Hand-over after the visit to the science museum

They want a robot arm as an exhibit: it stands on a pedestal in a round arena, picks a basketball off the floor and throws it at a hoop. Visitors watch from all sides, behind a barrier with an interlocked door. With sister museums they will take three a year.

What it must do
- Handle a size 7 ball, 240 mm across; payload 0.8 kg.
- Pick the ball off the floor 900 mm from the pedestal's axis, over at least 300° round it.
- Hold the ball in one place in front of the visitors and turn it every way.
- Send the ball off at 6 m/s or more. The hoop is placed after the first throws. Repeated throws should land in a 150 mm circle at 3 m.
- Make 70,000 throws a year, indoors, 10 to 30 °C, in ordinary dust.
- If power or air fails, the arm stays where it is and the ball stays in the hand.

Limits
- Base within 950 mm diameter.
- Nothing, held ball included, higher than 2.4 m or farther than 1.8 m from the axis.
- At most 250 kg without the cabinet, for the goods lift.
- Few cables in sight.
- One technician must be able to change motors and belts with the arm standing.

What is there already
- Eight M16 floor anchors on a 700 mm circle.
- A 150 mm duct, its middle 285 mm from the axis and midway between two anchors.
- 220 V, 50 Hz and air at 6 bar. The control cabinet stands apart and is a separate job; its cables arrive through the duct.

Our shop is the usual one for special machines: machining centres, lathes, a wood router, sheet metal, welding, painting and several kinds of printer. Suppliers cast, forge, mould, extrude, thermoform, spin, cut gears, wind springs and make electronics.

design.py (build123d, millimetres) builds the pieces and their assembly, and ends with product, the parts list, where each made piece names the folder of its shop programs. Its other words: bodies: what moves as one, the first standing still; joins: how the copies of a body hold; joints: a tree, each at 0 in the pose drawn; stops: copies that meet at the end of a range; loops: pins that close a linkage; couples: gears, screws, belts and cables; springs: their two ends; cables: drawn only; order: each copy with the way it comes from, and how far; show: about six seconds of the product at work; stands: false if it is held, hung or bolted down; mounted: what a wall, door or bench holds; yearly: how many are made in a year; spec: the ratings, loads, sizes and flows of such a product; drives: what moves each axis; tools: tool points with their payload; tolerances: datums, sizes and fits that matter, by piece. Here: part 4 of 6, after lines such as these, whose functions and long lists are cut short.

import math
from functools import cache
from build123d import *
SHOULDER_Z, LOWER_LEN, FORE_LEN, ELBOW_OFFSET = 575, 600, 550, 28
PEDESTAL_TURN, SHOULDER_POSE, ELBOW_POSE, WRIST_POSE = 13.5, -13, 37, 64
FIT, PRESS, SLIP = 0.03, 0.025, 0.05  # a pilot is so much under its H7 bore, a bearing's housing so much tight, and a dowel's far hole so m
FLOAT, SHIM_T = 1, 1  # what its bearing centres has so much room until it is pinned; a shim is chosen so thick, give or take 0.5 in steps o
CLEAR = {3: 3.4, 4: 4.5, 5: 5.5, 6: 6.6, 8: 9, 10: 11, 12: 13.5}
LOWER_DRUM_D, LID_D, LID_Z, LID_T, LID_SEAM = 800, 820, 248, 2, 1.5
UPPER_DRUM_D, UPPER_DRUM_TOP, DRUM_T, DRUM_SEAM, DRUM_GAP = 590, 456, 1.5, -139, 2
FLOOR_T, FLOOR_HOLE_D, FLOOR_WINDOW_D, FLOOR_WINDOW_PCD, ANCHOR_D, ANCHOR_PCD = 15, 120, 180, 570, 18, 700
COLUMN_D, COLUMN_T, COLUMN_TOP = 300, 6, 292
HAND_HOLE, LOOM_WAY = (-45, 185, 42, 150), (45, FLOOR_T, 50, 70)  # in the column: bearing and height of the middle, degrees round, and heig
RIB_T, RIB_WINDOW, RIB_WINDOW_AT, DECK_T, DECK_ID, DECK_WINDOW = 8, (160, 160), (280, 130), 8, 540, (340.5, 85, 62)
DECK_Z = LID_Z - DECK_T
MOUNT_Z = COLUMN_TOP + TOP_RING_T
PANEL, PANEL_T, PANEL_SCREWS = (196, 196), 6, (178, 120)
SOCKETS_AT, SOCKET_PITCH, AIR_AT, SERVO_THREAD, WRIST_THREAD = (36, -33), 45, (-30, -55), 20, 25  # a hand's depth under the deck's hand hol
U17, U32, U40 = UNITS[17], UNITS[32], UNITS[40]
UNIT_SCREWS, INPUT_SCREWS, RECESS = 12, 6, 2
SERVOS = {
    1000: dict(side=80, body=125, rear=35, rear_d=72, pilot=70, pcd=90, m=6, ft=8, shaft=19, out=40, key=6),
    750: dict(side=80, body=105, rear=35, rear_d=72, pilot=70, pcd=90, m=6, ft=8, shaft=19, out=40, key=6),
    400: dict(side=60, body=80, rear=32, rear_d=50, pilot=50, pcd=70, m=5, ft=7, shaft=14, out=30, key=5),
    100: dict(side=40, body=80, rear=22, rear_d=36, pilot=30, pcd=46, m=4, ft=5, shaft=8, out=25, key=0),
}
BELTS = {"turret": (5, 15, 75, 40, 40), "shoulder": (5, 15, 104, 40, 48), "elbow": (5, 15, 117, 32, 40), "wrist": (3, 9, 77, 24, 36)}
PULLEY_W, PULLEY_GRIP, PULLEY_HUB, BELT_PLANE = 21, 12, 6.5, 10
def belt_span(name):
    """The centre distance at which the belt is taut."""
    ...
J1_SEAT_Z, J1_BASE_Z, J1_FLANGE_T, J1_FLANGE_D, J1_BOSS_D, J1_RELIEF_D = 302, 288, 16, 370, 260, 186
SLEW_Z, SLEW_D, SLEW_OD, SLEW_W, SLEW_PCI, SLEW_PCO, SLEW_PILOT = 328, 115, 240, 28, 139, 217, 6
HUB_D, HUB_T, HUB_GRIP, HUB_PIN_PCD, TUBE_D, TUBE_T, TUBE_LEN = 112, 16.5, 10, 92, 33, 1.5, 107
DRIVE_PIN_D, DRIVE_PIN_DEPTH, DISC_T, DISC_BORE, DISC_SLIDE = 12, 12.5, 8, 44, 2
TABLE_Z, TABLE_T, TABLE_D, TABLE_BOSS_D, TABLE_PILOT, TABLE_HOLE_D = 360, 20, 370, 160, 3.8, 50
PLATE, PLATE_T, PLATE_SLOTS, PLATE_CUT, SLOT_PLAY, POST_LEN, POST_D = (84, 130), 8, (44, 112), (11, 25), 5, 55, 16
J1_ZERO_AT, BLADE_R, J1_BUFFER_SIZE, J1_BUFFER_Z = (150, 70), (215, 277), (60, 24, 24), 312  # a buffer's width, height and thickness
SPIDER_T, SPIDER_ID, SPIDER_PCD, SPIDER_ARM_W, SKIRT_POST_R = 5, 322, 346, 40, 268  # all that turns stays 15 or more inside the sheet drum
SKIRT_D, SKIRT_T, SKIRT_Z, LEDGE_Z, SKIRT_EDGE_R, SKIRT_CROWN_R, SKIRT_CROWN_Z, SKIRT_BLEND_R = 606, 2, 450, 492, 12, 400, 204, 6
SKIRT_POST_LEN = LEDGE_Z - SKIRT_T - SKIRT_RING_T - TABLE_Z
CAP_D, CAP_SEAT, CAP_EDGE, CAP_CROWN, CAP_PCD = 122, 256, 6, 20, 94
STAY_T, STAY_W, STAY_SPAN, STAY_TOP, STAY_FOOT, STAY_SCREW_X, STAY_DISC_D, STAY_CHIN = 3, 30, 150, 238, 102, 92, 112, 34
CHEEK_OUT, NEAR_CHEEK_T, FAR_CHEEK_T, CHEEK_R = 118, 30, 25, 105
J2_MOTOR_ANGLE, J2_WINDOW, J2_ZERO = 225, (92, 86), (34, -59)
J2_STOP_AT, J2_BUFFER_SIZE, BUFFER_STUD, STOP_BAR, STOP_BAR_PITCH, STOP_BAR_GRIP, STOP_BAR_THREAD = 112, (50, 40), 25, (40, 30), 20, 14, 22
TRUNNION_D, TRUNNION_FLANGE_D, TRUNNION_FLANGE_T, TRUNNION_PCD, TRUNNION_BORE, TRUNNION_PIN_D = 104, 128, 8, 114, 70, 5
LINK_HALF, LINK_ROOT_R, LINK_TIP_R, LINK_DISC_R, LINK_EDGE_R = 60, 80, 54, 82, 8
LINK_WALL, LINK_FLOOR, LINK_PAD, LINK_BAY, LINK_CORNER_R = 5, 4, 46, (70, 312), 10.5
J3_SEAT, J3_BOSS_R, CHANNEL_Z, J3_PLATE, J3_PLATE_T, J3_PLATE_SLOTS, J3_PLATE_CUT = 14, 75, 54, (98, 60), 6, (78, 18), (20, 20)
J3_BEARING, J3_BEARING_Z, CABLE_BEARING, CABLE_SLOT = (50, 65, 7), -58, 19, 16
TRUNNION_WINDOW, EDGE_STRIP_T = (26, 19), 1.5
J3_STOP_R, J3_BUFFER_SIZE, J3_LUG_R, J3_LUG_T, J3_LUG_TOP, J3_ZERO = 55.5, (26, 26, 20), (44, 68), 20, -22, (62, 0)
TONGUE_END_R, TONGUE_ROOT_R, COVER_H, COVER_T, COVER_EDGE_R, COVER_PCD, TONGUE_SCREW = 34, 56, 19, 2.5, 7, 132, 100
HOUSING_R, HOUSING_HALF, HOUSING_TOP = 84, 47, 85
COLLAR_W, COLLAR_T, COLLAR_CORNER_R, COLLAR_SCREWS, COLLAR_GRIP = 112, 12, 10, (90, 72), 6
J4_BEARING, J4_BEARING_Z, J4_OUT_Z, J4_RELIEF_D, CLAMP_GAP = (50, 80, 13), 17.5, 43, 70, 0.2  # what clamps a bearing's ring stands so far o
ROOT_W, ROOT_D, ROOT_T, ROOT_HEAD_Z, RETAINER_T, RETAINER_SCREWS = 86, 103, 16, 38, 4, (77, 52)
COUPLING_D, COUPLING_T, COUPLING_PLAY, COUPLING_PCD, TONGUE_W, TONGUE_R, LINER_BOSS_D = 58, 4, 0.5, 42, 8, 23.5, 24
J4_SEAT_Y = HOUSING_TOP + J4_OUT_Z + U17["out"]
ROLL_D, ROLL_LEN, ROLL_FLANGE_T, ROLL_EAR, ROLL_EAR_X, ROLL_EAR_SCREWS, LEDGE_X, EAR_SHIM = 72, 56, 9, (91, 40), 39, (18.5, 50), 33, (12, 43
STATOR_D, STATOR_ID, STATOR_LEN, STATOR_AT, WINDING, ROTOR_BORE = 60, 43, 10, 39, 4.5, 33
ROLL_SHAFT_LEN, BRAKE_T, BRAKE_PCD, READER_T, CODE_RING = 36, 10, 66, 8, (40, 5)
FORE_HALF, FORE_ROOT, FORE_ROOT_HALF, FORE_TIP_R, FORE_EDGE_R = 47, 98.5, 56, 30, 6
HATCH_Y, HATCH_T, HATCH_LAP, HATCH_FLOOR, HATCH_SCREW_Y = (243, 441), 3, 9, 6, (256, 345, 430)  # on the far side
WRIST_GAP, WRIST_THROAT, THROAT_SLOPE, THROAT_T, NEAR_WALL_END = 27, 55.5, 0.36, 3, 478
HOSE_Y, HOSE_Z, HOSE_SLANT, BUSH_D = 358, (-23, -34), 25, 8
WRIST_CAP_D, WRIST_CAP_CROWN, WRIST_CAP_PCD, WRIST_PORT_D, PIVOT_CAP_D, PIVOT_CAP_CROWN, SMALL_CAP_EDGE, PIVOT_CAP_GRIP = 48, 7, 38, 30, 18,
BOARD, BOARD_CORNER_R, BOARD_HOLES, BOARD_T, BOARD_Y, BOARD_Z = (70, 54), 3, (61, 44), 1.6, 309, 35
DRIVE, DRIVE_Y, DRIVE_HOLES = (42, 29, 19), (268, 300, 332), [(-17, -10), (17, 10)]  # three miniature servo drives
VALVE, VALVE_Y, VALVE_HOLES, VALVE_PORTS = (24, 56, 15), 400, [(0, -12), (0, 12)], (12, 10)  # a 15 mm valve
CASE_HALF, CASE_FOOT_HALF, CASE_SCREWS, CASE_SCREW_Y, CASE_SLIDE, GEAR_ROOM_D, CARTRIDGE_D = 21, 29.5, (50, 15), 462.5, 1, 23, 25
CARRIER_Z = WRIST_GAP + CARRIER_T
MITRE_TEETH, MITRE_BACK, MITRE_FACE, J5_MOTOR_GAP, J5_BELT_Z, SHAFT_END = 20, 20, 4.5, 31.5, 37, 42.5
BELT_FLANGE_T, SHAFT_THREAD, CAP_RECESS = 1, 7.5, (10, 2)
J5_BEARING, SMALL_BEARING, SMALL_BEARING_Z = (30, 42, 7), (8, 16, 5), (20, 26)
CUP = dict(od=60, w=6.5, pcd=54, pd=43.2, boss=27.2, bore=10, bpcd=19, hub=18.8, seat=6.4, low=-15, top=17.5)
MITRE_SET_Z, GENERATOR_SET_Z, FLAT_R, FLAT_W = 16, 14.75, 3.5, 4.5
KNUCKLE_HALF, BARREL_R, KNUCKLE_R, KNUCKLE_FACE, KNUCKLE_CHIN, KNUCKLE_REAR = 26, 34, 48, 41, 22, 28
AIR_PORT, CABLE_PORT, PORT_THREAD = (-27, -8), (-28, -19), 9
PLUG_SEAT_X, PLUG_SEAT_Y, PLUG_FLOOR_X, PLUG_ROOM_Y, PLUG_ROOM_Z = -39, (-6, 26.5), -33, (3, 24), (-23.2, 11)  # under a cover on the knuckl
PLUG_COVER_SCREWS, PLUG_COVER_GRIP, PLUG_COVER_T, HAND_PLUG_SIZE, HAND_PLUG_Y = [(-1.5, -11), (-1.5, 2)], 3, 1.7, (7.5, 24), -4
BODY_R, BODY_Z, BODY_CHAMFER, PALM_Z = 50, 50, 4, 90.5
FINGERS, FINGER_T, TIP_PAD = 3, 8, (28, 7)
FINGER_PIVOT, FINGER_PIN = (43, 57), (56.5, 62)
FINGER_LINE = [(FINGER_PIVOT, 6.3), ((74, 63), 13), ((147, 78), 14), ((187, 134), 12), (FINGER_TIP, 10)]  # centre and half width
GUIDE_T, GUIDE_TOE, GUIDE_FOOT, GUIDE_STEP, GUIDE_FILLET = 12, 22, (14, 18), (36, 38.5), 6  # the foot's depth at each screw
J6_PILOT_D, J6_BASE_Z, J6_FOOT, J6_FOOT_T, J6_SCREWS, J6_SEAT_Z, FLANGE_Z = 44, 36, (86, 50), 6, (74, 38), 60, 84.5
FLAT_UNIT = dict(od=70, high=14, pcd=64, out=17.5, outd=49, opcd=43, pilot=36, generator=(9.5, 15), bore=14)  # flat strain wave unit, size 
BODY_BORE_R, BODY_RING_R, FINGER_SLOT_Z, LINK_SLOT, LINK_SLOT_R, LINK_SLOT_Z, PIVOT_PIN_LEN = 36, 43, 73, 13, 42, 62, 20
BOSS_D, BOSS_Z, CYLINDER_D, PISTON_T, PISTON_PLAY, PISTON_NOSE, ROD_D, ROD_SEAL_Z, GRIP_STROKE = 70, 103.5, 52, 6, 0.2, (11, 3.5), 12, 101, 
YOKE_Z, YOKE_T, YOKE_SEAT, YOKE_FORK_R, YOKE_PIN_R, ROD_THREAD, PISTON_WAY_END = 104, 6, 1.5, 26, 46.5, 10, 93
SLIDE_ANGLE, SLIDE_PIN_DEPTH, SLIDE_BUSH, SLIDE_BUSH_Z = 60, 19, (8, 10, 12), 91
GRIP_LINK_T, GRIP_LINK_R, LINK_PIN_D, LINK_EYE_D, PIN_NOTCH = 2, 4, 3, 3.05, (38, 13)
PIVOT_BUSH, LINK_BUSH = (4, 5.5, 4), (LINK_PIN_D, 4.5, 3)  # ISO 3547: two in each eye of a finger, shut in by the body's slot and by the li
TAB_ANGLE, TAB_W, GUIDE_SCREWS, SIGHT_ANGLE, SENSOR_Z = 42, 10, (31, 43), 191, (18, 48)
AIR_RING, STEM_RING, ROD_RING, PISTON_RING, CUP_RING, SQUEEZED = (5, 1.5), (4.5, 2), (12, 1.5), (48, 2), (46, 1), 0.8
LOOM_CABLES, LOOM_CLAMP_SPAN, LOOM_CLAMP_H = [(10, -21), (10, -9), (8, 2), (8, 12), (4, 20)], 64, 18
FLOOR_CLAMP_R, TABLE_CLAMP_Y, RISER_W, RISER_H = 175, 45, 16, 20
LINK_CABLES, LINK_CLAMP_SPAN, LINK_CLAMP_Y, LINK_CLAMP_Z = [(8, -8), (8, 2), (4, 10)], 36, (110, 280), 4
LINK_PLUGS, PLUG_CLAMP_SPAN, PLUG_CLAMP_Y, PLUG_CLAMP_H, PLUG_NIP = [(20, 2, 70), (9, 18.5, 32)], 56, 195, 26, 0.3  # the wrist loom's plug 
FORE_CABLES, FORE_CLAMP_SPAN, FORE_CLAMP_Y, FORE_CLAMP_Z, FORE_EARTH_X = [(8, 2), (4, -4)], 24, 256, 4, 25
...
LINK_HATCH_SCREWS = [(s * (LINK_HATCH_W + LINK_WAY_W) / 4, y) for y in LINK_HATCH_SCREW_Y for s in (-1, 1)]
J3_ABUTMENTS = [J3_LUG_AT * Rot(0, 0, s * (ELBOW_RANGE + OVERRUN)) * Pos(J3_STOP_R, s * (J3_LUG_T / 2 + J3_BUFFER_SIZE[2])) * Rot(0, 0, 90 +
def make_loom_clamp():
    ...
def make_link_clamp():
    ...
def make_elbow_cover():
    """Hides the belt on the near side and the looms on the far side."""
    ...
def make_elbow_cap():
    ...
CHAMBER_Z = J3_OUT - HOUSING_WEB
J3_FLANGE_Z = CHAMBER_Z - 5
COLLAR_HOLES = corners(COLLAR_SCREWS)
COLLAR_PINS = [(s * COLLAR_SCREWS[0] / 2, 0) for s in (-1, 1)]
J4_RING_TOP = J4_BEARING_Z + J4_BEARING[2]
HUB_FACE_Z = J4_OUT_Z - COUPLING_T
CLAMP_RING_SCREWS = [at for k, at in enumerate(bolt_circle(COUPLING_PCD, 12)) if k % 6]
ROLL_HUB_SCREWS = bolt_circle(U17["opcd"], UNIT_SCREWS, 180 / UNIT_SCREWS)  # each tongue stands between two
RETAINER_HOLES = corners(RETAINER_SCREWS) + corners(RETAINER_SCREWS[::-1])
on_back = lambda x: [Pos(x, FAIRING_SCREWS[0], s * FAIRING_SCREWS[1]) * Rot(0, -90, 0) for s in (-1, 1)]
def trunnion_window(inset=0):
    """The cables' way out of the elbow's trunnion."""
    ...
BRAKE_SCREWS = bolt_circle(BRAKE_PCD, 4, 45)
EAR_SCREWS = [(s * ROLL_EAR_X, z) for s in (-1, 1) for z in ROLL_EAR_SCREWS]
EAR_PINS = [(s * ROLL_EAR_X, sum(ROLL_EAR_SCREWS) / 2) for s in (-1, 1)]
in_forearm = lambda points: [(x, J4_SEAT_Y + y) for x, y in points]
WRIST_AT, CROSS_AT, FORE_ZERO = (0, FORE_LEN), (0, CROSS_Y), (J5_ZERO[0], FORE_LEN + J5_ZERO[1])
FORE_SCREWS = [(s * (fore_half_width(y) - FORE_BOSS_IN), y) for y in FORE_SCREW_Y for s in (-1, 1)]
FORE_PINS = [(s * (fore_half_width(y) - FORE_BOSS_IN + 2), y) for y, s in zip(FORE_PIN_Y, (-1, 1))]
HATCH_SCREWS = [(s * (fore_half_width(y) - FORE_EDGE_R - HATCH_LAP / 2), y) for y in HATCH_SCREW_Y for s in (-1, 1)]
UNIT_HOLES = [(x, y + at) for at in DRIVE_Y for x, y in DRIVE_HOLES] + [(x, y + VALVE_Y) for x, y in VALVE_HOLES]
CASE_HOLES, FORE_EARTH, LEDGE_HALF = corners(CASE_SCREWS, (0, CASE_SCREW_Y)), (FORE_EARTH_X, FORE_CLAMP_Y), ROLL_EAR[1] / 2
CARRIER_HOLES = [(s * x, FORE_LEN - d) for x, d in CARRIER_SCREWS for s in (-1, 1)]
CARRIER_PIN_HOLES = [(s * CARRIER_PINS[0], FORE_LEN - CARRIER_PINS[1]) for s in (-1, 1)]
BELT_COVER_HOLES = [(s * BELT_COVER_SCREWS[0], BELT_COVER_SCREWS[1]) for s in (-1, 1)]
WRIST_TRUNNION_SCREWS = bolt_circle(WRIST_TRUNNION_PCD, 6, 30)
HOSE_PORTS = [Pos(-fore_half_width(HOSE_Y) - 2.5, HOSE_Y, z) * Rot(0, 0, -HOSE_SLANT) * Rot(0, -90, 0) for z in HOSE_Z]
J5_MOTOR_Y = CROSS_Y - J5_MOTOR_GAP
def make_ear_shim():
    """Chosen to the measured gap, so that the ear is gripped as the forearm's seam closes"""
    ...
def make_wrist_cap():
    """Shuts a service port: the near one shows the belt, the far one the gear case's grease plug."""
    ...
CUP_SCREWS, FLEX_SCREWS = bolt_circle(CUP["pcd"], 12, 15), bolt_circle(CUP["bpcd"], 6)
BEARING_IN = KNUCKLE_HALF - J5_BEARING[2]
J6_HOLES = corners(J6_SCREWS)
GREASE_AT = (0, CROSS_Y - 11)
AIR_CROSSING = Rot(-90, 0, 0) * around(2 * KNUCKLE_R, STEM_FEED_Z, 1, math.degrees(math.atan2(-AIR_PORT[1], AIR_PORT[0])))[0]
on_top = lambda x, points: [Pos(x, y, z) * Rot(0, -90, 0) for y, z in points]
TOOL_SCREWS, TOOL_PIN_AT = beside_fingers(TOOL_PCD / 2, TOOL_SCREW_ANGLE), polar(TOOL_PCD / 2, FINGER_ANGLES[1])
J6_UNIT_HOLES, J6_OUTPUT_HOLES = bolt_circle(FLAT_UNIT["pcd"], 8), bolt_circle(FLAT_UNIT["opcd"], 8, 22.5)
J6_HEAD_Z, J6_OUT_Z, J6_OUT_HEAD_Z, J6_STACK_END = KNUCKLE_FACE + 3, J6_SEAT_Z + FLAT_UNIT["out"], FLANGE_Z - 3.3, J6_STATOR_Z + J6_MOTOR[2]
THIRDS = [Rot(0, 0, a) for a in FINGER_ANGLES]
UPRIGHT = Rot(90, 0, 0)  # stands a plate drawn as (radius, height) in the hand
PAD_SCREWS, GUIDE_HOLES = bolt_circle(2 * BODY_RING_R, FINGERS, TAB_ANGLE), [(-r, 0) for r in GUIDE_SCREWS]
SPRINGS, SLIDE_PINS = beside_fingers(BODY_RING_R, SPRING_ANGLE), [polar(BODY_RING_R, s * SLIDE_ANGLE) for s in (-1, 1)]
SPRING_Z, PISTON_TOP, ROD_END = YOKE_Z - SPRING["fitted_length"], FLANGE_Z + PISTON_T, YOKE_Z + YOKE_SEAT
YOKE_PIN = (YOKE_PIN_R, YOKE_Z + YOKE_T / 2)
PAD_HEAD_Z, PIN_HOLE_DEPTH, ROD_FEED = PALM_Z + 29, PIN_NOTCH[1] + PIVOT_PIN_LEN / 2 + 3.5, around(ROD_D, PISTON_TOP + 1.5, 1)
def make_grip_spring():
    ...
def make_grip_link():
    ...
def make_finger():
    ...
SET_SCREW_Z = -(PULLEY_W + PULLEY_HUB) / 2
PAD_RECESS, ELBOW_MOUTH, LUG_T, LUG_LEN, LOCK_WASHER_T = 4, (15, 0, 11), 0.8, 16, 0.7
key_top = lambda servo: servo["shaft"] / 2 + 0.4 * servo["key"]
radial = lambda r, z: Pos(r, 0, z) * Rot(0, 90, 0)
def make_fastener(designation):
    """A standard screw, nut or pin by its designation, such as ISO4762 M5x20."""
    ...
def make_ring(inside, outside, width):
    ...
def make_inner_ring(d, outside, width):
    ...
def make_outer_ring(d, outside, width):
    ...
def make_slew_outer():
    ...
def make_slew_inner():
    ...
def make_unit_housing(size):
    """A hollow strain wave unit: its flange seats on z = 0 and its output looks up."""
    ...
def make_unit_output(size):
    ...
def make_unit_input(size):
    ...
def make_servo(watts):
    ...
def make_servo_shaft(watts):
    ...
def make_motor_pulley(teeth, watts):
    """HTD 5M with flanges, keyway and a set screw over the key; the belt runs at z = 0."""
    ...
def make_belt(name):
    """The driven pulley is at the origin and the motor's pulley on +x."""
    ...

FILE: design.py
@cache
def make_mitre_gear():
    """Module 1; the apex of its cones is the origin."""
    pitch_r, slope = MITRE_TEETH / 2, math.sqrt(0.5)
    toe = 1 - MITRE_FACE * slope / pitch_r
    heel = lambda h, share=1: ((pitch_r + h * slope) * share, (pitch_r - h * slope) * share)
    gap = [(1.1, 1.42), (0.5, 1.06), (0, 0.83), (-0.5, 0.65), (-0.85, 0.58), (-1.25, 0.56)]  # height and half width
    gap = gap + [(h, -w) for h, w in gap[::-1]]
    cutter = Solid.make_loft([Wire.make_polygon([(heel(h, s)[0], w * s, heel(h, s)[1]) for h, w in gap]) for s in (0.6, 1.05)], ruled=True)
    hole = SMALL_BEARING[0] / 2
    with BuildPart() as gear:
        revolve(section((hole, heel(-1.6, toe)[1]), heel(-1.6, toe), heel(1, toe), heel(1), heel(-2.5), (8, 12), (8, MITRE_BACK - 0.5), (5.25, MITRE_BACK - 0.5),
                        (5.25, MITRE_BACK), (hole, MITRE_BACK)), Axis.Z)
        with PolarLocations(0, MITRE_TEETH):
            add(cutter, mode=Mode.SUBTRACT)
        drill([radial(8, MITRE_SET_Z)], 4, 8)
    return gear.part


def make_circular_spline():
    with BuildPart() as ring:
        disc(CUP["od"] - FIT, CUP["seat"], CUP["seat"] + CUP["w"])
        bore(CUP["pd"] + 0.4, CUP["low"], CUP["top"])
        bore(CLEAR[3], CUP["low"], CUP["top"], CUP_SCREWS)
    return ring.part


def make_flexspline():
    low = CUP["low"]
    with BuildPart() as cup:
        disc(CUP["pd"], low + 2, CUP["seat"] + CUP["w"])
        disc(CUP["boss"], low, low + 2)
        bore(CUP["pd"] - 1.2, low + 3, CUP["top"])
        bore(CUP["bore"], low, 0)
        bore(CLEAR[5], low, 0, FLEX_SCREWS)
        lead_in(CUP["bore"], low, -1, size=0.3)
    return cup.part


def make_wave_generator():
    with BuildPart() as generator:
        disc(CUP["pd"] - 1.6, CUP["seat"], CUP["seat"] + CUP["w"] - 0.5)
        disc(CUP["hub"], 4, CUP["top"])
        bore(SMALL_BEARING[0], 0, CUP["top"])
        lead_in(SMALL_BEARING[0], CUP["top"], 1, size=0.3)
        drill([radial(CUP["hub"] / 2, GENERATOR_SET_Z)], 3, CUP["hub"] / 2)
    return generator.part


def make_stator(outside, inside, stack, winding):
    with BuildPart() as stator:
        disc(outside - 4, -winding, stack + winding)
        bore(inside + 2, -winding, stack + winding)
        add(make_ring(inside, outside, stack))
    return stator.part


def make_bolted_ring(inside, thick):
    """The case of the ring brake, and the mount of the encoder's read head."""
    with BuildPart() as case:
        add(make_ring(inside, ROLL_D, thick))
        bore(CLEAR[3], 0, thick, BRAKE_SCREWS)
    return case.part


def make_brake_hub():
    with BuildPart() as hub:
        add(make_ring(ROTOR_BORE, STATOR_ID - 1, BRAKE_T))
        with Locations((0, ROTOR_BORE / 2 - 0.98, 0)):
            Box(12, 2, BRAKE_T, align=(Align.CENTER, Align.MIN, Align.MIN))
    return hub.part


def make_code_ring():
    with BuildPart() as ring:
        add(make_ring(U17["bore"], *CODE_RING))
        bore(CLEAR[3], 0, CODE_RING[1], bolt_circle(U17["ipcd"], INPUT_SCREWS))
    return ring.part


def make_flat_unit_housing():
    """A flat strain wave unit with a crossed roller bearing of its own: it seats on z = 0 and its output looks up."""
    with BuildPart() as housing:
        add(make_ring(FLAT_UNIT["pilot"], FLAT_UNIT["od"], FLAT_UNIT["high"]))
        bore(FLAT_UNIT["outd"] + 0.8, RECESS, FLAT_UNIT["high"])
        bore(CLEAR[3], 0, FLAT_UNIT["high"], J6_UNIT_HOLES)
    return housing.part


def make_flat_unit_output():
    with BuildPart() as output:
        disc(FLAT_UNIT["outd"], RECESS + 0.5, FLAT_UNIT["out"])
        bore(FLAT_UNIT["pilot"], 0, FLAT_UNIT["out"])
        bore(3, FLAT_UNIT["out"] - 5.5, FLAT_UNIT["out"], J6_OUTPUT_HOLES)
    return output.part


def make_flat_unit_generator():
    with BuildPart() as generator:
        disc(FLAT_UNIT["pilot"] - 0.8, *FLAT_UNIT["generator"])
        bore(FLAT_UNIT["bore"], *FLAT_UNIT["generator"])
        chamfer(generator.edges().filter_by(GeomType.CIRCLE), 0.3)
    return generator.part


def make_ball_sensor():
    with BuildPart() as sensor:
        disc(5, *SENSOR_Z)
        chamfer(sensor.edges().filter_by(GeomType.CIRCLE), 0.3)
    return sensor.part


def make_plug(d, length):
    """Both halves, mated."""
    with BuildPart() as plug:
        Cylinder(d / 2, length)
        chamfer(plug.edges().filter_by(GeomType.CIRCLE), 0.3)
    return plug.part


def make_cable_bush():
    """Slit, so that it goes round a cable that has its plug on."""
    with BuildPart() as bush:
        add(make_ring(5, BUSH_D + 0.2, 9))
        Box(BUSH_D, 0.2, 20, align=(Align.MIN, Align.CENTER, Align.CENTER), mode=Mode.SUBTRACT)
    return bush.part


def make_edge_strip():
    """Lines the window of the elbow's trunnion, and stands proud of both its edges."""
    with BuildPart() as strip:
        extrude(trunnion_window(), amount=J3_BEARING[0])
        extrude(trunnion_window(EDGE_STRIP_T), amount=J3_BEARING[0], mode=Mode.SUBTRACT)
        disc(J3_BEARING[0] + 7, J3_BEARING_Z, J3_FLANGE_Z, mode=Mode.INTERSECT)
        bore(J3_BEARING[0] - 9, J3_BEARING_Z, J3_FLANGE_Z)
    return strip.part


def make_buffer_pad(width, height, thick):
    """Its back is bonded on, at y = 0."""
    with BuildPart() as pad:
        Box(width, thick, height, align=(Align.CENTER, Align.MIN, Align.MIN))
    return pad.part


def make_plain_bush(inside, outside, length):
    with BuildPart() as bush:
        disc(outside, 0, length)
        chamfer(bush.edges().filter_by(GeomType.CIRCLE), 0.3)
        bore(inside + SLIP, 0, length)
    return bush.part


def make_servo_drive():
    with BuildPart() as drive:
        with BuildSketch():
            RectangleRounded(*DRIVE[:2], 1)
        extrude(amount=DRIVE[2])
        bore(3, 0, 6, DRIVE_HOLES)
    return drive.part


def make_shoulder_buffer():
    with BuildPart() as buffer:
        disc(J2_BUFFER_SIZE[0], 0, J2_BUFFER_SIZE[1])
        fillet(rim_at(buffer.part, *J2_BUFFER_SIZE), 4)
        disc(10, -BUFFER_STUD, 0)
    return buffer.part


def make_tip_pad():
    d, thick = TIP_PAD
    with BuildPart() as pad:
        disc(d, 0, thick)
        fillet(rim_at(pad.part, d, thick), 4)
        bore(11, thick - PAD_RECESS, thick)
        bore(CLEAR[4], 0, thick)
    return pad.part


def make_standoff(m, length, across, stud):
    with BuildPart() as standoff:
        hexagon(across, 0, length)
        bore(m, max(1, length - 3 * m), length)
        disc(m, 0, -stud or 3 * m, mode=Mode.ADD if stud else Mode.SUBTRACT)
    return standoff.part


def make_fitting(thread, grip, across, length, hole):
    """A socket or bulkhead that is screwed into a wall at z = 0."""
    with BuildPart() as fitting:
        disc(thread, -grip, 0)
        hexagon(across, 0, 4)
        disc(across - 1.5, 4, length)
        bore(hole, -grip, length)
    return fitting.part


def make_elbow_fitting(thread, grip, across, body, tube, passage):
    """Its body swivels on the stem that is screwed into a wall at z = 0."""
    reach, _, high = ELBOW_MOUTH
    with BuildPart() as elbow:
        disc(thread, -grip, 0)
        hexagon(across, 0, 4)
        disc(body, 4, high + body / 2)
        with Locations(radial(reach, high)):
            Cylinder(body / 2 - 0.1, reach, align=DOWN)
        drill([radial(reach, high)], tube, reach)
        bore(passage, -grip, high)
    return elbow.part

def make_grip_valve():
    """Inlet and outlet are in its end; it vents into the forearm."""
    width, length, thick = VALVE
    with BuildPart() as valve:
        with BuildSketch():
            RectangleRounded(width, length, 1)
        extrude(amount=thick)
        bore(3, 0, 6, VALVE_HOLES)
        drill(on_side(-length / 2, [(s * VALVE_PORTS[0] / 2, VALVE_PORTS[1]) for s in (-1, 1)], -1), 4, 10)
    return valve.part


def make_earth_lug():
    with BuildPart() as lug:
        slab(taper((0, 0), 6, (LUG_LEN - 4, 0), 2), 0, LUG_T)
        with Locations(radial(LUG_LEN, 2.2)):
            Cylinder(2, 5, align=DOWN)
        drill([radial(LUG_LEN, 2.2)], 2.4, 5)
        bore(6.4, 0, LUG_T)
    return lug.part


def make_o_ring(inside, cord):
    with BuildPart() as ring:
        Torus((inside + cord) / 2, cord / 2)
    return ring.part


# ---------------------------------------------------------------- where everything stands

WORLD = Location()
PEDESTAL = Rot(0, 0, PEDESTAL_TURN)
TURRET = Pos(0, 0, SHOULDER_Z) * UPRIGHT
LOWER = TURRET * Rot(0, 0, -SHOULDER_POSE)
ELBOW = LOWER * Pos(ELBOW_AT) * Rot(0, 0, -ELBOW_POSE)
FORE = ELBOW * Pos(-ELBOW_OFFSET, 0)
WRIST = FORE * Pos(WRIST_AT) * Rot(0, 0, -WRIST_POSE)
ALONG = Rot(-90, 0, 0)  # turns z along a link
HAND = WRIST * ALONG
SIDES = [Rot(), Rot(0, 180, 0)]  # near and far

PANEL_FACE = PEDESTAL * Pos(RIB_WINDOW_AT[0], RIB_T / 2, RIB_WINDOW_AT[1]) * ALONG
BOARD_SEAT = FORE * Pos(0, BOARD_Y, BOARD_Z) * FLIP * Rot(0, 0, 90)
STAYS = [TURRET * side * Pos(0, 0, CHEEK_OUT) for side in SIDES]
COVERS = [LOWER * Pos(ELBOW_AT) * side * Pos(0, 0, LINK_HALF) for side in SIDES]

# Reducers at their seats, and their input ends with x toward the motor
J1_UNIT = PEDESTAL * Pos(0, 0, J1_SEAT_Z)
J2_SEAT = Pos(0, 0, CHEEK_OUT - NEAR_CHEEK_T) * FLIP * Rot(0, 0, 15)
J2_INPUT = TURRET * Rot(0, 0, J2_MOTOR_ANGLE) * Pos(0, 0, CHEEK_OUT - NEAR_CHEEK_T) * FLIP
J3_UNIT = LOWER * Pos(*ELBOW_AT, J3_SEAT) * Rot(0, 0, -90) * FLIP
J4_UNIT, ROLL = FORE * Pos(0, J4_SEAT_Y) * UPRIGHT, FORE * Pos(0, J4_SEAT_Y) * ALONG
J1_END, J2_END, J3_END = [at * Pos(0, 0, unit["low"]) * FLIP for at, unit in ((J1_UNIT, U32), (J2_INPUT, U40), (J3_UNIT, U32))]
ROLL_END, COLLAR = ROLL * Pos(0, 0, -U17["low"]), FORE * Pos(0, HOUSING_TOP) * ALONG
HUB = Pos(0, 0, J1_SEAT_Z + U32["out"])


def motor_pulley_at(name, end, hub_out=False):
    """On its belt, turned so that its grooves take the teeth."""
    _, _, teeth, grooves, _ = BELTS[name]
    return end * Pos(belt_span(name), 0, BELT_PLANE) * (FLIP if hub_out else Rot()) * Rot(0, 0, teeth % 2 * 180 / grooves)


def shaft_under(pulley, motor):
    """A motor's shaft, turned with its pulley."""
    return Location(motor.position, pulley.orientation)


J1_SERVO = PEDESTAL * Pos(belt_span("turret"), 0, J1_BASE_Z - POST_LEN - PLATE_T)
J2_SERVO = TURRET * J2_MOTOR * Pos(0, 0, CHEEK_OUT)
J3_SERVO = LOWER * Pos(*J3_MOTOR_AT, LINK_PAD - J3_PLATE_T) * Rot(0, 0, 90)
J5_SERVO = FORE * Pos(0, J5_MOTOR_Y) * ALONG * Rot(0, 0, 90)
J1_CASE, J2_CASE = J1_SERVO * Rot(0, 0, -90), J2_SERVO * Rot(0, 0, 180)  # turned so that their leads look toward their cables
J1_PULLEY, J2_PULLEY, J3_PULLEY = motor_pulley_at("turret", J1_END, True), motor_pulley_at("shoulder", J2_END), motor_pulley_at("elbow", J3_END)
PIVOT, CROSS = FORE * Pos(WRIST_AT) * Rot(0, 0, -90), FORE * Pos(CROSS_AT) * Rot(0, 0, -90 + 180 / BELTS["wrist"][3])
CROSS_GEAR = CROSS  # its flat lies under the set screws of both gear and pulley
MOTOR_GEAR = FORE * Pos(CROSS_AT) * UPRIGHT * Rot(0, 0, 180 / MITRE_TEETH - 180 / BELTS["wrist"][3])
AIR_ELBOW, CABLE_GLAND = [WRIST * at * Rot(0, 0, 180) for at in on_side(-KNUCKLE_REAR, [AIR_PORT, CABLE_PORT], -1)]  # their mouths trail as the wrist bends back
GRIP_VALVE, SERVO_DRIVES = FORE * Pos(0, VALVE_Y, -FORE_HALF), [FORE * Pos(0, y, -FORE_HALF) for y in DRIVE_Y]
LINK_CLAMPS, FORE_CLAMP = [LOWER * Pos(0, y, LINK_CLAMP_Z) * FLIP for y in LINK_CLAMP_Y], FORE * Pos(0, FORE_CLAMP_Y, FORE_CLAMP_Z) * FLIP
PLUG_CLAMP = LOWER * Pos(0, PLUG_CLAMP_Y, LINK_CLAMP_Z - PLUG_NIP) * FLIP
LOOM_JOINT, AIR_UNION = [LOWER * Pos(x, PLUG_CLAMP_Y, LINK_CLAMP_Z - d / 2) * ALONG for d, x, _ in LINK_PLUGS]
STOP_POST, J3_RING = PEDESTAL * Rot(0, 0, 180), LOWER * Pos(ELBOW_AT)
FLOOR_CLAMP = PEDESTAL * Rot(0, 0, LOOM_WAY[0]) * Pos(FLOOR_CLAMP_R, 0, FLOOR_T) * Rot(0, 0, 90)
TABLE_CLAMP = Pos(0, TABLE_CLAMP_Y, TABLE_Z + TABLE_T + RISER_H)
EARTH_LUGS = [PEDESTAL * QUARTERS[1] * UPRIGHT * Pos(*at, RIB_T / 2) * Rot(0, 0, -90) for at in corners(PANEL_SCREWS, RIB_WINDOW_AT)]  # one for each socket, on the next rib
EARTH_LUGS += [FORE * Pos(*FORE_EARTH, FORE_CLAMP_Z) * FLIP * Rot(0, 0, -90)]
WRIST_CAPS = [FORE * Pos(CROSS_AT) * side * Pos(0, 0, FORE_HALF) * Rot(0, 0, turn) for side, turn in zip(SIDES, (0, 90))]
PIVOT_CAP, FLAT_SEAT = FORE * Pos(*WRIST_AT, FORE_HALF), HAND * Pos(0, 0, J6_SEAT_Z)
HAND_PLUG = WRIST * on_side(HAND_PLUG_Y, [CABLE_PORT])[0]
FINGER_PLANES = [HAND * third * UPRIGHT for third in THIRDS]
LINK_ANGLE = math.degrees(math.atan2(YOKE_PIN[1] - FINGER_PIN[1], YOKE_PIN[0] - FINGER_PIN[0]))
LINK_GAP = FINGER_T / 2 + 0.1


def within(frames, places):
    return [frame * at for frame in (frames if isinstance(frames, list) else [frames]) for at in places]


def flange_screws(unit):
    return on(unit["ft"], bolt_circle(unit["pcd"], UNIT_SCREWS))


def servo_screws(watts):
    return on(-SERVOS[watts]["ft"], bolt_circle(SERVOS[watts]["pcd"], 4, 45), -1)


input_screws = lambda unit, z: on(z, bolt_circle(unit["ipcd"], INPUT_SCREWS))
set_screw = lambda seat, length, z: radial(seat + length, z)
STOP_BARS = within(TURRET, J2_STOPS)

# Every screw of the drives, the arm and the hand is fitted with medium thread lock.
FASTENERS = {  # designation and places
    "Panel screw": ("ISO4762 M6x16", within(PANEL_FACE, on(PANEL_T, corners(PANEL_SCREWS)))),
    "Earth screw": ("ISO4762 M6x10", within(EARTH_LUGS, [Pos(0, 0, LOCK_WASHER_T + LUG_T)])),
    "Floor clamp screw": ("ISO4762 M4x30", within(FLOOR_CLAMP, on(LOOM_CLAMP_H, clamp_screws(LOOM_CLAMP_SPAN)))),
    "Table clamp screw": ("ISO4762 M4x50", within(TABLE_CLAMP, on(LOOM_CLAMP_H, clamp_screws(LOOM_CLAMP_SPAN)))),
    "Board screw": ("ISO4762 M3x8", within(BOARD_SEAT, on(BOARD_T, corners(BOARD_HOLES)))),
    "Foot screw": ("ISO7380 M5x12", within(PEDESTAL, foot_screws(LOWER_DRUM_D))),
    "Lower drum screw": ("ISO7380 M4x10", within(PEDESTAL, deck_screws(LOWER_DRUM_D))),
    "Upper drum screw": ("ISO7380 M4x10", within(PEDESTAL, ring_screws(UPPER_DRUM_D))),
    "Lower seam screw": ("ISO7380 M4x6", within(PEDESTAL, seam_screws(LOWER_DRUM_D))),
    "Upper seam screw": ("ISO7380 M4x6", within(PEDESTAL, seam_screws(UPPER_DRUM_D))),
    "Lid screw": ("ISO7380 M4x10", within(PEDESTAL, on(LID_Z + LID_T, LID_HOLES))),
    "Mount screw": ("ISO4762 M12x30", within(PEDESTAL, on(MOUNT_Z + J1_FLANGE_T, MOUNT_SCREWS))),
    "J1 flange screw": ("ISO4762 M5x20", within(J1_UNIT, flange_screws(U32))),
    "J1 pulley screw": ("ISO4762 M4x16", within(J1_END, input_screws(U32, PULLEY_GRIP))),
    "J1 motor screw": ("ISO4762 M6x16", within(J1_SERVO, servo_screws(750))),
    "J1 set screw": ("ISO4026 M4x6", [J1_PULLEY * set_screw(key_top(SERVOS[750]), 6, SET_SCREW_Z)]),
    "Post screw": ("ISO4762 M6x75", within(J1_SERVO, on(0, corners(PLATE_SLOTS), -1))),
    "Hub screw": ("ISO4762 M5x16", within(HUB, on(HUB_GRIP, bolt_circle(U32["opcd"], UNIT_SCREWS)))),
    "Slew screw": ("ISO4762 M8x35", within(PEDESTAL, on(SLEW_Z + SLEW_W - 8.6, bolt_circle(SLEW_PCO, 12, 15)))),
    "Dog screw": ("ISO4762 M10x35", on(TABLE_Z + TABLE_T, DOG_SCREWS)),
    "Dog pin": ("ISO2338 12x32", on(TABLE_Z - 16, DOG_PINS)),
    "Table screw": ("ISO4762 M8x35", on(TABLE_Z + TABLE_T - 9, bolt_circle(SLEW_PCI, 12))),
    "Cheek screw": ("ISO4762 M10x30", on(TABLE_Z + 10.5, TABLE_SCREWS, -1)),
    "Cheek pin": ("ISO2338 8x24", on(TABLE_Z + TABLE_T - 12, TABLE_PINS)),
    "Spider screw": ("ISO4762 M5x16", on(TABLE_Z - SPIDER_T, SPIDER_SCREWS, -1)),
    "Standoff screw": ("ISO4762 M5x16", on(TABLE_Z - SPIDER_T, SKIRT_POSTS, -1)),
    "Skirt ring screw": ("ISO7380 M5x20", on(LEDGE_Z - SKIRT_T, SKIRT_POSTS)),
    "Skirt screw": ("ISO7380 M5x12", on(LEDGE_Z, SKIRT_SCREWS)),
    "J2 flange screw": ("ISO4762 M6x30", within(TURRET * J2_SEAT, flange_screws(U40))),
    "J2 pulley screw": ("ISO4762 M4x16", within(J2_END, input_screws(U40, PULLEY_GRIP))),
    "J2 motor screw": ("ISO4762 M6x16", within(J2_SERVO, servo_screws(1000))),
    "J2 set screw": ("ISO4026 M4x6", [J2_PULLEY * set_screw(key_top(SERVOS[1000]), 6, SET_SCREW_Z)]),
    "J2 plate screw": ("ISO4762 M6x20", within(J2_SERVO, on(PLATE_T, corners(PLATE_SLOTS)))),
    "J2 output screw": ("ISO4762 M6x20", within(LOWER, on(LINK_PAD, bolt_circle(U40["opcd"], UNIT_SCREWS, 15), -1))),
    "J2 stop screw": ("ISO4762 M10x30", [bar * at for side in (1, -1) for bar in STOP_BARS for at in bar_end(side, STOP_BAR_GRIP)]),
    "Trunnion screw": ("ISO4762 M5x20", within(TURRET, on(-CHEEK_OUT - TRUNNION_FLANGE_T, TRUNNION_SCREWS, -1))),
    "Trunnion pin": ("ISO2338 5x16", within(TURRET, on(16 - CHEEK_OUT - TRUNNION_FLANGE_T, TRUNNION_PINS, -1))),
    "Stay screw, thread lock": ("ISO4762 M6x16", within(STAYS, on(STAY_T, STAY_SCREWS))),
    "Stay nut": ("CLINCH M4", within(STAYS, on(STAY_TOP - CHEEK_OUT - STAY_T, CAP_SCREWS, -1))),
    "Shoulder cap screw": ("ISO4762 M4x30", within(STAYS, on(CAP_SEAT + CAP_EDGE - CHEEK_OUT, CAP_SCREWS))),
    "J3 flange screw": ("ISO4762 M5x25", within(J3_UNIT, flange_screws(U32))),
    "J3 pulley screw": ("ISO4762 M4x16", within(J3_END, input_screws(U32, PULLEY_GRIP))),
    "J3 motor screw": ("ISO4762 M5x12", within(J3_SERVO, servo_screws(400))),
    "J3 set screw": ("ISO4026 M4x6", [J3_PULLEY * set_screw(key_top(SERVOS[400]), 6, SET_SCREW_Z)]),
    "J3 plate screw": ("ISO4762 M5x14", within(J3_SERVO, on(0, corners(J3_PLATE_SLOTS), -1))),
    "J3 output screw": ("ISO4762 M5x20", within(ELBOW, on(J3_FLANGE_Z, bolt_circle(U32["opcd"], UNIT_SCREWS), -1))),
    "Bearing ring screw": ("ISO4762 M4x10", within(J3_RING, on(-LINK_HALF, J3_RING_SCREWS, -1))),
    "Bearing ring pin": ("ISO2338 4x10", within(J3_RING, on(10 - LINK_HALF, J3_RING_PINS, -1))),
    "Link screw": ("ISO4762 M6x70", within(LOWER, on(7 - LINK_HALF, LINK_SCREWS, -1))),
    "Link clamp screw": ("ISO4762 M4x20", within(LINK_CLAMPS, on(CLAMP_H, clamp_screws(LINK_CLAMP_SPAN)))),
    "Plug clamp screw": ("ISO4762 M4x35", within(PLUG_CLAMP, on(PLUG_CLAMP_H, clamp_screws(PLUG_CLAMP_SPAN)))),
    "Link hatch screw": ("ISO10642 M4x10", within(LOWER, on(-LINK_HALF, LINK_HATCH_SCREWS, -1))),
    "Link dowel": ("ISO2338 6x24", within(LOWER, on(13, LINK_PINS, -1))),
    "Elbow cap screw": ("ISO4762 M4x30", within(COVERS, on(COVER_H + 2.5, COVER_SCREWS))),
    "Tongue screw": ("ISO10642 M4x30", within(COVERS, on(COVER_H, [TONGUE_AT]))),
    "Fairing screw": ("ISO4762 M4x12", within(ELBOW, on_back(-HOUSING_R - 4))),
    "Collar screw": ("ISO4762 M6x16", within(COLLAR, on(COLLAR_GRIP, COLLAR_HOLES))),
    "Collar pin": ("ISO2338 5x16", within(COLLAR, on(-6, COLLAR_PINS))),
    "J4 flange screw": ("ISO4762 M3x35", within(COLLAR, on(ROOT_HEAD_Z, bolt_circle(U17["pcd"], UNIT_SCREWS), -1))),
    "J4 output screw": ("ISO10642 M3x8", within(COLLAR, on(HUB_FACE_Z, ROLL_HUB_SCREWS, -1))),
    "Clamp ring screw": ("ISO10642 M4x12", within(COLLAR, on(J4_RING_TOP + COUPLING_T, CLAMP_RING_SCREWS))),
    "Retainer screw": ("ISO4762 M4x20", within(COLLAR, on(J4_BEARING_Z + CLAMP_GAP + ROOT_T, RETAINER_HOLES))),
    "Roll shaft screw": ("ISO4762 M3x45", within(ROLL_END, input_screws(U17, ROLL_SHAFT_LEN + CODE_RING[1]))),
    "Brake screw": ("ISO4762 M3x25", within(ROLL, on(ROLL_LEN + BRAKE_T + READER_T, BRAKE_SCREWS))),
    "Ear screw": ("ISO4762 M6x75", within(FORE, on(7 - FORE_HALF, in_forearm(EAR_SCREWS), -1))),
    "Ear pin": ("ISO2338 5x16", within(FORE, on(LEDGE_HALF + 9, in_forearm(EAR_PINS), -1))),
    "Forearm screw": ("ISO4762 M4x50", within(FORE, on(7 - FORE_HALF, FORE_SCREWS, -1))),
    "Forearm dowel": ("ISO2338 4x16", within(FORE, on(9, FORE_PINS, -1))),
    "Forearm clamp screw": ("ISO4762 M4x20", within(FORE_CLAMP, on(CLAMP_H, clamp_screws(FORE_CLAMP_SPAN)))),
    "Unit screw": ("ISO7380 M3x8", within(FORE, on(-FORE_HALF - HATCH_T, UNIT_HOLES, -1))),
    "Hatch screw": ("ISO7380 M3x8", within(FORE, on(-FORE_HALF - HATCH_T, HATCH_SCREWS, -1))),
    "Wrist cap screw": ("ISO7380 M3x12", within(WRIST_CAPS, on(SMALL_CAP_EDGE, bolt_circle(WRIST_CAP_PCD, 2)))),
    "Pivot cap screw": ("ISO7380 M3x6", [PIVOT_CAP * Pos(0, 0, PIVOT_CAP_GRIP)]),
    "Belt cover screw": ("ISO7380 M3x10", within(FORE, on(FORE_HALF, BELT_COVER_HOLES))),
    "Belt flange screw": ("ISO7380 M3x6", [CROSS * Pos(0, 0, SHAFT_END + BELT_FLANGE_T)]),
    "Case screw": ("ISO4762 M4x12", within(FORE, on(WRIST_GAP, CASE_HOLES, -1))),
    "Grease plug": ("ISO7380 M4x6", within(FORE, on(-CASE_HALF, [GREASE_AT], -1))),
    "Carrier screw": ("ISO10642 M4x12", within(FORE, on(WRIST_GAP, CARRIER_HOLES, -1))),
    "Carrier pin": ("ISO2338 4x10", within(FORE, on(CARRIER_Z + 7, CARRIER_PIN_HOLES, -1))),
    "J5 motor screw": ("ISO4762 M4x12", within(J5_SERVO, servo_screws(100))),
    "Mitre set screw": ("ISO4026 M4x4", within([MOTOR_GEAR, CROSS_GEAR], [set_screw(FLAT_R, 4, MITRE_SET_Z)])),
    "Wrist set screw": ("ISO4026 M4x6", within([CROSS, PIVOT], [set_screw(FLAT_R, 6, J5_BELT_Z)])),
    "Generator set screw": ("ISO4026 M3x5", [PIVOT * set_screw(FLAT_R, 5, GENERATOR_SET_Z)]),
    "Flexspline screw": ("ISO4762 M5x10", within(FORE * Pos(WRIST_AT), on(CUP["low"] + 3, FLEX_SCREWS))),
    "Knuckle screw": ("ISO4762 M3x20", within(WRIST, on(KNUCKLE_HALF - 6.5, CUP_SCREWS))),
    "Pivot screw": ("ISO4762 M4x14", within(FORE * Pos(WRIST_AT), on(4.5 - FORE_HALF, WRIST_TRUNNION_SCREWS, -1))),
    "J6 screw, thread lock": ("ISO4762 M4x12", within(HAND, on(J6_HEAD_Z, J6_HOLES))),
    "Plug cover screw": ("ISO4762 M3x8", within(WRIST, on_top(PLUG_SEAT_X - PLUG_COVER_GRIP, PLUG_COVER_SCREWS))),
    "J6 flange screw": ("ISO4762 M3x20", within(FLAT_SEAT, on(FLAT_UNIT["high"], J6_UNIT_HOLES))),
    "J6 output screw": ("ISO4762 M3x8", within(HAND, on(J6_OUT_HEAD_Z, J6_OUTPUT_HOLES))),
    "Tool screw": ("ISO4762 M4x25", within(HAND, on(BOSS_Z, TOOL_SCREWS))),
    "Tool pin": ("ISO2338 4x10", within(HAND, on(FLANGE_Z - 6, [TOOL_PIN_AT]))),
    "Slide pin": ("ISO2338 8x50", within(HAND, on(PALM_Z - SLIDE_PIN_DEPTH, SLIDE_PINS))),
    "Yoke screw": ("ISO10642 M5x12", [HAND * Pos(0, 0, YOKE_Z + YOKE_T)]),
    "Guide screw": ("ISO4762 M4x25", [HAND * Pos(*at, BOSS_Z + deep) for at, deep in zip(GUIDE_HOLES, GUIDE_FOOT)]),
    "Pad screw": ("ISO4762 M3x35", within(HAND, on(PAD_HEAD_Z, PAD_SCREWS))),
    "Finger pin": ("ISO2338 4x20", within(FINGER_PLANES, on(-PIVOT_PIN_LEN / 2, [FINGER_PIVOT]))),
    "Link pin": ("ISO2338 3x12", within(FINGER_PLANES, on(-6, [FINGER_PIN, YOKE_PIN]))),
    "Tip screw": ("ISO7380 M4x20", within(FINGER_PLANES, on(FINGER_T / 2 + TIP_PAD[1] - PAD_RECESS, [FINGER_LINE[-1][0]]))),
    "Tip nut": ("ISO10511 M4", within(FINGER_PLANES, on(PAD_RECESS - FINGER_T / 2 - TIP_PAD[1], [FINGER_LINE[-1][0]], -1))),
}

PLACES = {name: places for name, (_, places) in FASTENERS.items()} | {
    "Rib": within(within(PEDESTAL, QUARTERS), [UPRIGHT * Pos(0, 0, -RIB_T / 2)]),
    "Lid": within(within(PEDESTAL, QUARTERS), [Pos(0, 0, LID_Z)]),
    **{f"{name} socket": within(PANEL_FACE, on(0, [at], -1)) for name, at in zip(("J1", "J2", "J3", "Wrist"), SERVO_SOCKETS + [WRIST_SOCKET])},
    "Loom clamp": [FLOOR_CLAMP, TABLE_CLAMP],
    "Hub pin": within(HUB, on(HUB_T - DRIVE_PIN_DEPTH, HUB_PINS)) + on(TABLE_LOW + DRIVE_PIN_DEPTH, DRIVEN_PINS, -1),
    "Motor post": within(PEDESTAL, on(J1_BASE_Z, J1_POSTS, -1)),
    "Motor plate": [J1_SERVO, J2_SERVO],
    "Reducer pulley": within([J1_END, J3_END], [Pos(0, 0, -RECESS)]),
    "Motor pulley": [J1_PULLEY, J2_PULLEY],
    "Buffer": [ELBOW * at * Pos(0, 0, CHAMBER_Z - J3_BUFFER_SIZE[1]) for at in J3_ABUTMENTS],
    "Turret buffer": [STOP_POST * Rot(0, 0, s * J1_BUFFER_ANGLE) * Pos(sum(BLADE_R) / 2, -s * J1_BUFFER_SIZE[2] / 2, J1_BUFFER_Z) * Rot(0, 0, 90 - 90 * s) for s in (-1, 1)],
    "Ear shim": within(FORE, on(-LEDGE_HALF - SHIM_T, in_forearm(EAR_PINS))),
    "Stop bar": STOP_BARS,
    "Shoulder buffer": STOP_BARS,
    "Skirt standoff": on(TABLE_Z, SKIRT_POSTS),
    "Dome stay": STAYS,
    "Dome": within(TURRET, SIDES),
    "Shoulder cap": within(within(TURRET, SIDES), [Pos(0, 0, CAP_SEAT)]),
    "Link clamp": LINK_CLAMPS,
    "Earth washer": EARTH_LUGS,  # its teeth bite through the paint
    "Earth lug": within(EARTH_LUGS, [Pos(0, 0, LOCK_WASHER_T)]),
    "Servo drive": SERVO_DRIVES,
    "Elbow cover": COVERS,
    "Elbow cap": within(COVERS, [Pos(0, 0, COVER_H)]),
    "Wrist cap": WRIST_CAPS,
    "Cable bush": within(within(FORE, HOSE_PORTS), [Pos(0, 0, -9)]) + [CABLE_GLAND * radial(ELBOW_MOUTH[0] - 9, ELBOW_MOUTH[2])],
    "O-ring": [WRIST * on_side(KNUCKLE_FACE - SQUEEZED * AIR_RING[1] / 2, [AIR_PORT])[0]],
    "Spline O-ring": [WRIST * Pos(0, 0, CUP["seat"] + (CUP["w"] + s * (CUP["w"] + SQUEEZED * CUP_RING[1])) / 2) for s in (-1, 1)],
    "Air plug": [WRIST * AIR_CROSSING * Pos(0, 0, -1)],
    "Grip spring": within(HAND, on(SPRING_Z, SPRINGS)),
    "Slide bush": within(HAND, [at for k in (0, 1) for at in on(SLIDE_BUSH_Z + k * SLIDE_BUSH[2], SLIDE_PINS)]),
    "Mitre gear": [MOTOR_GEAR, CROSS_GEAR],
    "Finger": within(FINGER_PLANES, [Pos(0, 0, -FINGER_T / 2)]),
    "Pivot bush": within(FINGER_PLANES, [at for side in (1, -1) for at in on(side * (FINGER_T / 2 - PIVOT_BUSH[2]), [FINGER_PIVOT], side)]),
    "Link bush": within(FINGER_PLANES, [at for side in (1, -1) for at in on(side * (FINGER_T / 2 - LINK_BUSH[2]), [FINGER_PIN], side)]),
    "Grip link": within(FINGER_PLANES, [Pos(*FINGER_PIN, z) * Rot(0, 0, LINK_ANGLE) for z in (LINK_GAP, -LINK_GAP - GRIP_LINK_T)]),
    "Tip pad": within(FINGER_PLANES, [at for side in (1, -1) for at in on(side * FINGER_T / 2, [FINGER_LINE[-1][0]], side)]),
}
PLACES["J5 inner ring"] = PLACES["J5 outer ring"] = [WRIST * side * Pos(0, 0, BEARING_IN) for side in SIDES]
PLACES["Shaft inner ring"] = PLACES["Shaft outer ring"] = within([CROSS, PIVOT], [Pos(0, 0, z) for z in SMALL_BEARING_Z])


def fastener(name):
    return make_fastener(FASTENERS[name][0])


if __name__ == "__main__":
    rib = make_rib()
    lid = make_lid()
    servo_socket = make_fitting(SERVO_THREAD, PANEL_T + 2, 25, 26, 9)
    loom_clamp = make_loom_clamp()
    hub_pin = make_fastener("ISO8734 12x20")
    reducer_pulley = make_reducer_pulley_40()
    motor_pulley = make_motor_pulley(BELTS["turret"][3], 750)
    motor_plate = make_motor_plate()
    motor_post = make_motor_post()
    buffer = make_buffer_pad(*J3_BUFFER_SIZE)
    turret_buffer = make_buffer_pad(*J1_BUFFER_SIZE)
    ear_shim = make_ear_shim()
    stop_bar = make_stop_bar()
    shoulder_buffer = make_shoulder_buffer()
    skirt_standoff = make_standoff(5, SKIRT_POST_LEN, 8, 0)
    dome_stay = make_dome_stay()
    dome = make_dome()
    shoulder_cap = make_shoulder_cap()
    elbow_cover = make_elbow_cover()
    elbow_cap = make_elbow_cap()
    wrist_cap = make_wrist_cap()
    cable_bush = make_cable_bush()
    mitre_gear = make_mitre_gear()
    shaft_inner_ring = make_inner_ring(*SMALL_BEARING)
    shaft_outer_ring = make_outer_ring(*SMALL_BEARING)
    j5_inner_ring = make_inner_ring(*J5_BEARING)
    j5_outer_ring = make_outer_ring(*J5_BEARING)
    o_ring = make_o_ring(*AIR_RING)
    spline_ring = make_o_ring(*CUP_RING)
    grip_spring = make_grip_spring()
    slide_bush = make_plain_bush(*SLIDE_BUSH)
    pivot_bush = make_plain_bush(*PIVOT_BUSH)
    link_bush = make_plain_bush(*LINK_BUSH)
    servo_drive = make_servo_drive()
    earth_lug = make_earth_lug()
    grip_link = make_grip_link()
    finger = make_finger()
    tip_pad = make_tip_pad()
    earth_washer = make_ring(6.4, 11, LOCK_WASHER_T)
    link_clamp = make_link_clamp()
    assembly = Compound(children=[
        PEDESTAL * make_floor_plate(),  # Floor plate-1
        PEDESTAL * make_column(),  # Column-1
        *[at * rib for at in PLACES["Rib"]],  # Rib
        PEDESTAL * Pos(0, 0, COLUMN_TOP) * make_top_ring(),  # Top ring-1
        PEDESTAL * Pos(0, 0, DECK_Z) * make_deck(),  # Deck-1
        PEDESTAL * Pos(0, 0, LID_Z) * make_drum_ring(),  # Drum ring-1
        PEDESTAL * make_lower_drum(),  # Lower drum-1
        PEDESTAL * make_upper_drum(),  # Upper drum-1
        PEDESTAL * make_lower_strap(),  # Lower strap-1
        PEDESTAL * make_upper_strap(),  # Upper strap-1
        *[at * lid for at in PLACES["Lid"]],  # Lid
        PANEL_FACE * make_connector_plate(),  # Connector plate-1
        PLACES["J1 socket"][0] * servo_socket,  # J1 socket-1
        PLACES["J2 socket"][0] * servo_socket,  # J2 socket-1
        PLACES["J3 socket"][0] * servo_socket,  # J3 socket-1
        PLACES["Wrist socket"][0] * make_fitting(WRIST_THREAD, PANEL_T + 2, 30, 20, 8),  # Wrist socket-1
        PANEL_FACE * Pos(AIR_AT) * FLIP * make_fitting(12, PANEL_T + 8, 15, 14, 4),  # Air bulkhead-1
        BOARD_SEAT * make_junction_board(),  # Junction board-1
        PEDESTAL * make_turret_housing(),  # Turret housing-1
        J1_UNIT * make_unit_housing(32),  # J1 reducer-1
        Pos(0, 0, J1_SEAT_Z) * make_unit_output(32),  # J1 output-1
        J1_UNIT * make_unit_input(32),  # J1 input-1
        *[at * reducer_pulley for at in PLACES["Reducer pulley"]],  # Reducer pulley
        *[at * motor_pulley for at in PLACES["Motor pulley"]],  # Motor pulley
        J1_END * Pos(0, 0, BELT_PLANE) * make_belt("turret"),  # J1 belt-1
        J1_CASE * make_servo(750),  # J1 motor-1
        shaft_under(J1_PULLEY, J1_SERVO) * make_servo_shaft(750),  # J1 motor shaft-1
        *[at * motor_plate for at in PLACES["Motor plate"]],  # Motor plate
        *[at * motor_post for at in PLACES["Motor post"]],  # Motor post
        HUB * make_drive_hub(),  # Drive hub-1
        HUB * Pos(0, 0, HUB_T) * make_drive_disc(),  # Drive disc-1
        *[at * hub_pin for at in PLACES["Hub pin"]],  # Hub pin
        HUB * Pos(0, 0, HUB_T) * make_turret_liner(),  # Turret liner-1
        PEDESTAL * Pos(0, 0, SLEW_Z) * make_slew_outer(),  # Slew outer ring-1
        Pos(0, 0, SLEW_Z) * make_slew_inner(),  # Slew inner ring-1
        *[at * buffer for at in PLACES["Buffer"]],  # Buffer
        STOP_POST * make_stop_post(),  # Stop post-1
        *[at * turret_buffer for at in PLACES["Turret buffer"]],  # Turret buffer
        WORLD * make_stop_dog(),  # Stop dog-1
        WORLD * make_turntable(),  # Turntable-1
        Pos(0, 0, TABLE_Z - SPIDER_T) * make_skirt_spider(),  # Skirt spider-1
        *[at * skirt_standoff for at in PLACES["Skirt standoff"]],  # Skirt standoff
        Pos(0, 0, TABLE_Z + SKIRT_POST_LEN) * make_skirt_ring(),  # Skirt ring-1
        WORLD * make_skirt(),  # Skirt-1
        TURRET * make_near_cheek(),  # Near cheek-1
        TURRET * make_far_cheek(),  # Far cheek-1
        *[at * stop_bar for at in PLACES["Stop bar"]],  # Stop bar
        *[at * shoulder_buffer for at in PLACES["Shoulder buffer"]],  # Shoulder buffer
        TURRET * make_shoulder_trunnion(),  # Shoulder trunnion-1
        *[at * dome_stay for at in PLACES["Dome stay"]],  # Dome stay
        *[at * dome for at in PLACES["Dome"]],  # Dome
        *[at * shoulder_cap for at in PLACES["Shoulder cap"]],  # Shoulder cap
        TURRET * J2_SEAT * make_unit_housing(40),  # J2 reducer-1
        LOWER * J2_SEAT * make_unit_output(40),  # J2 output-1
        J2_INPUT * make_unit_input(40),  # J2 input-1
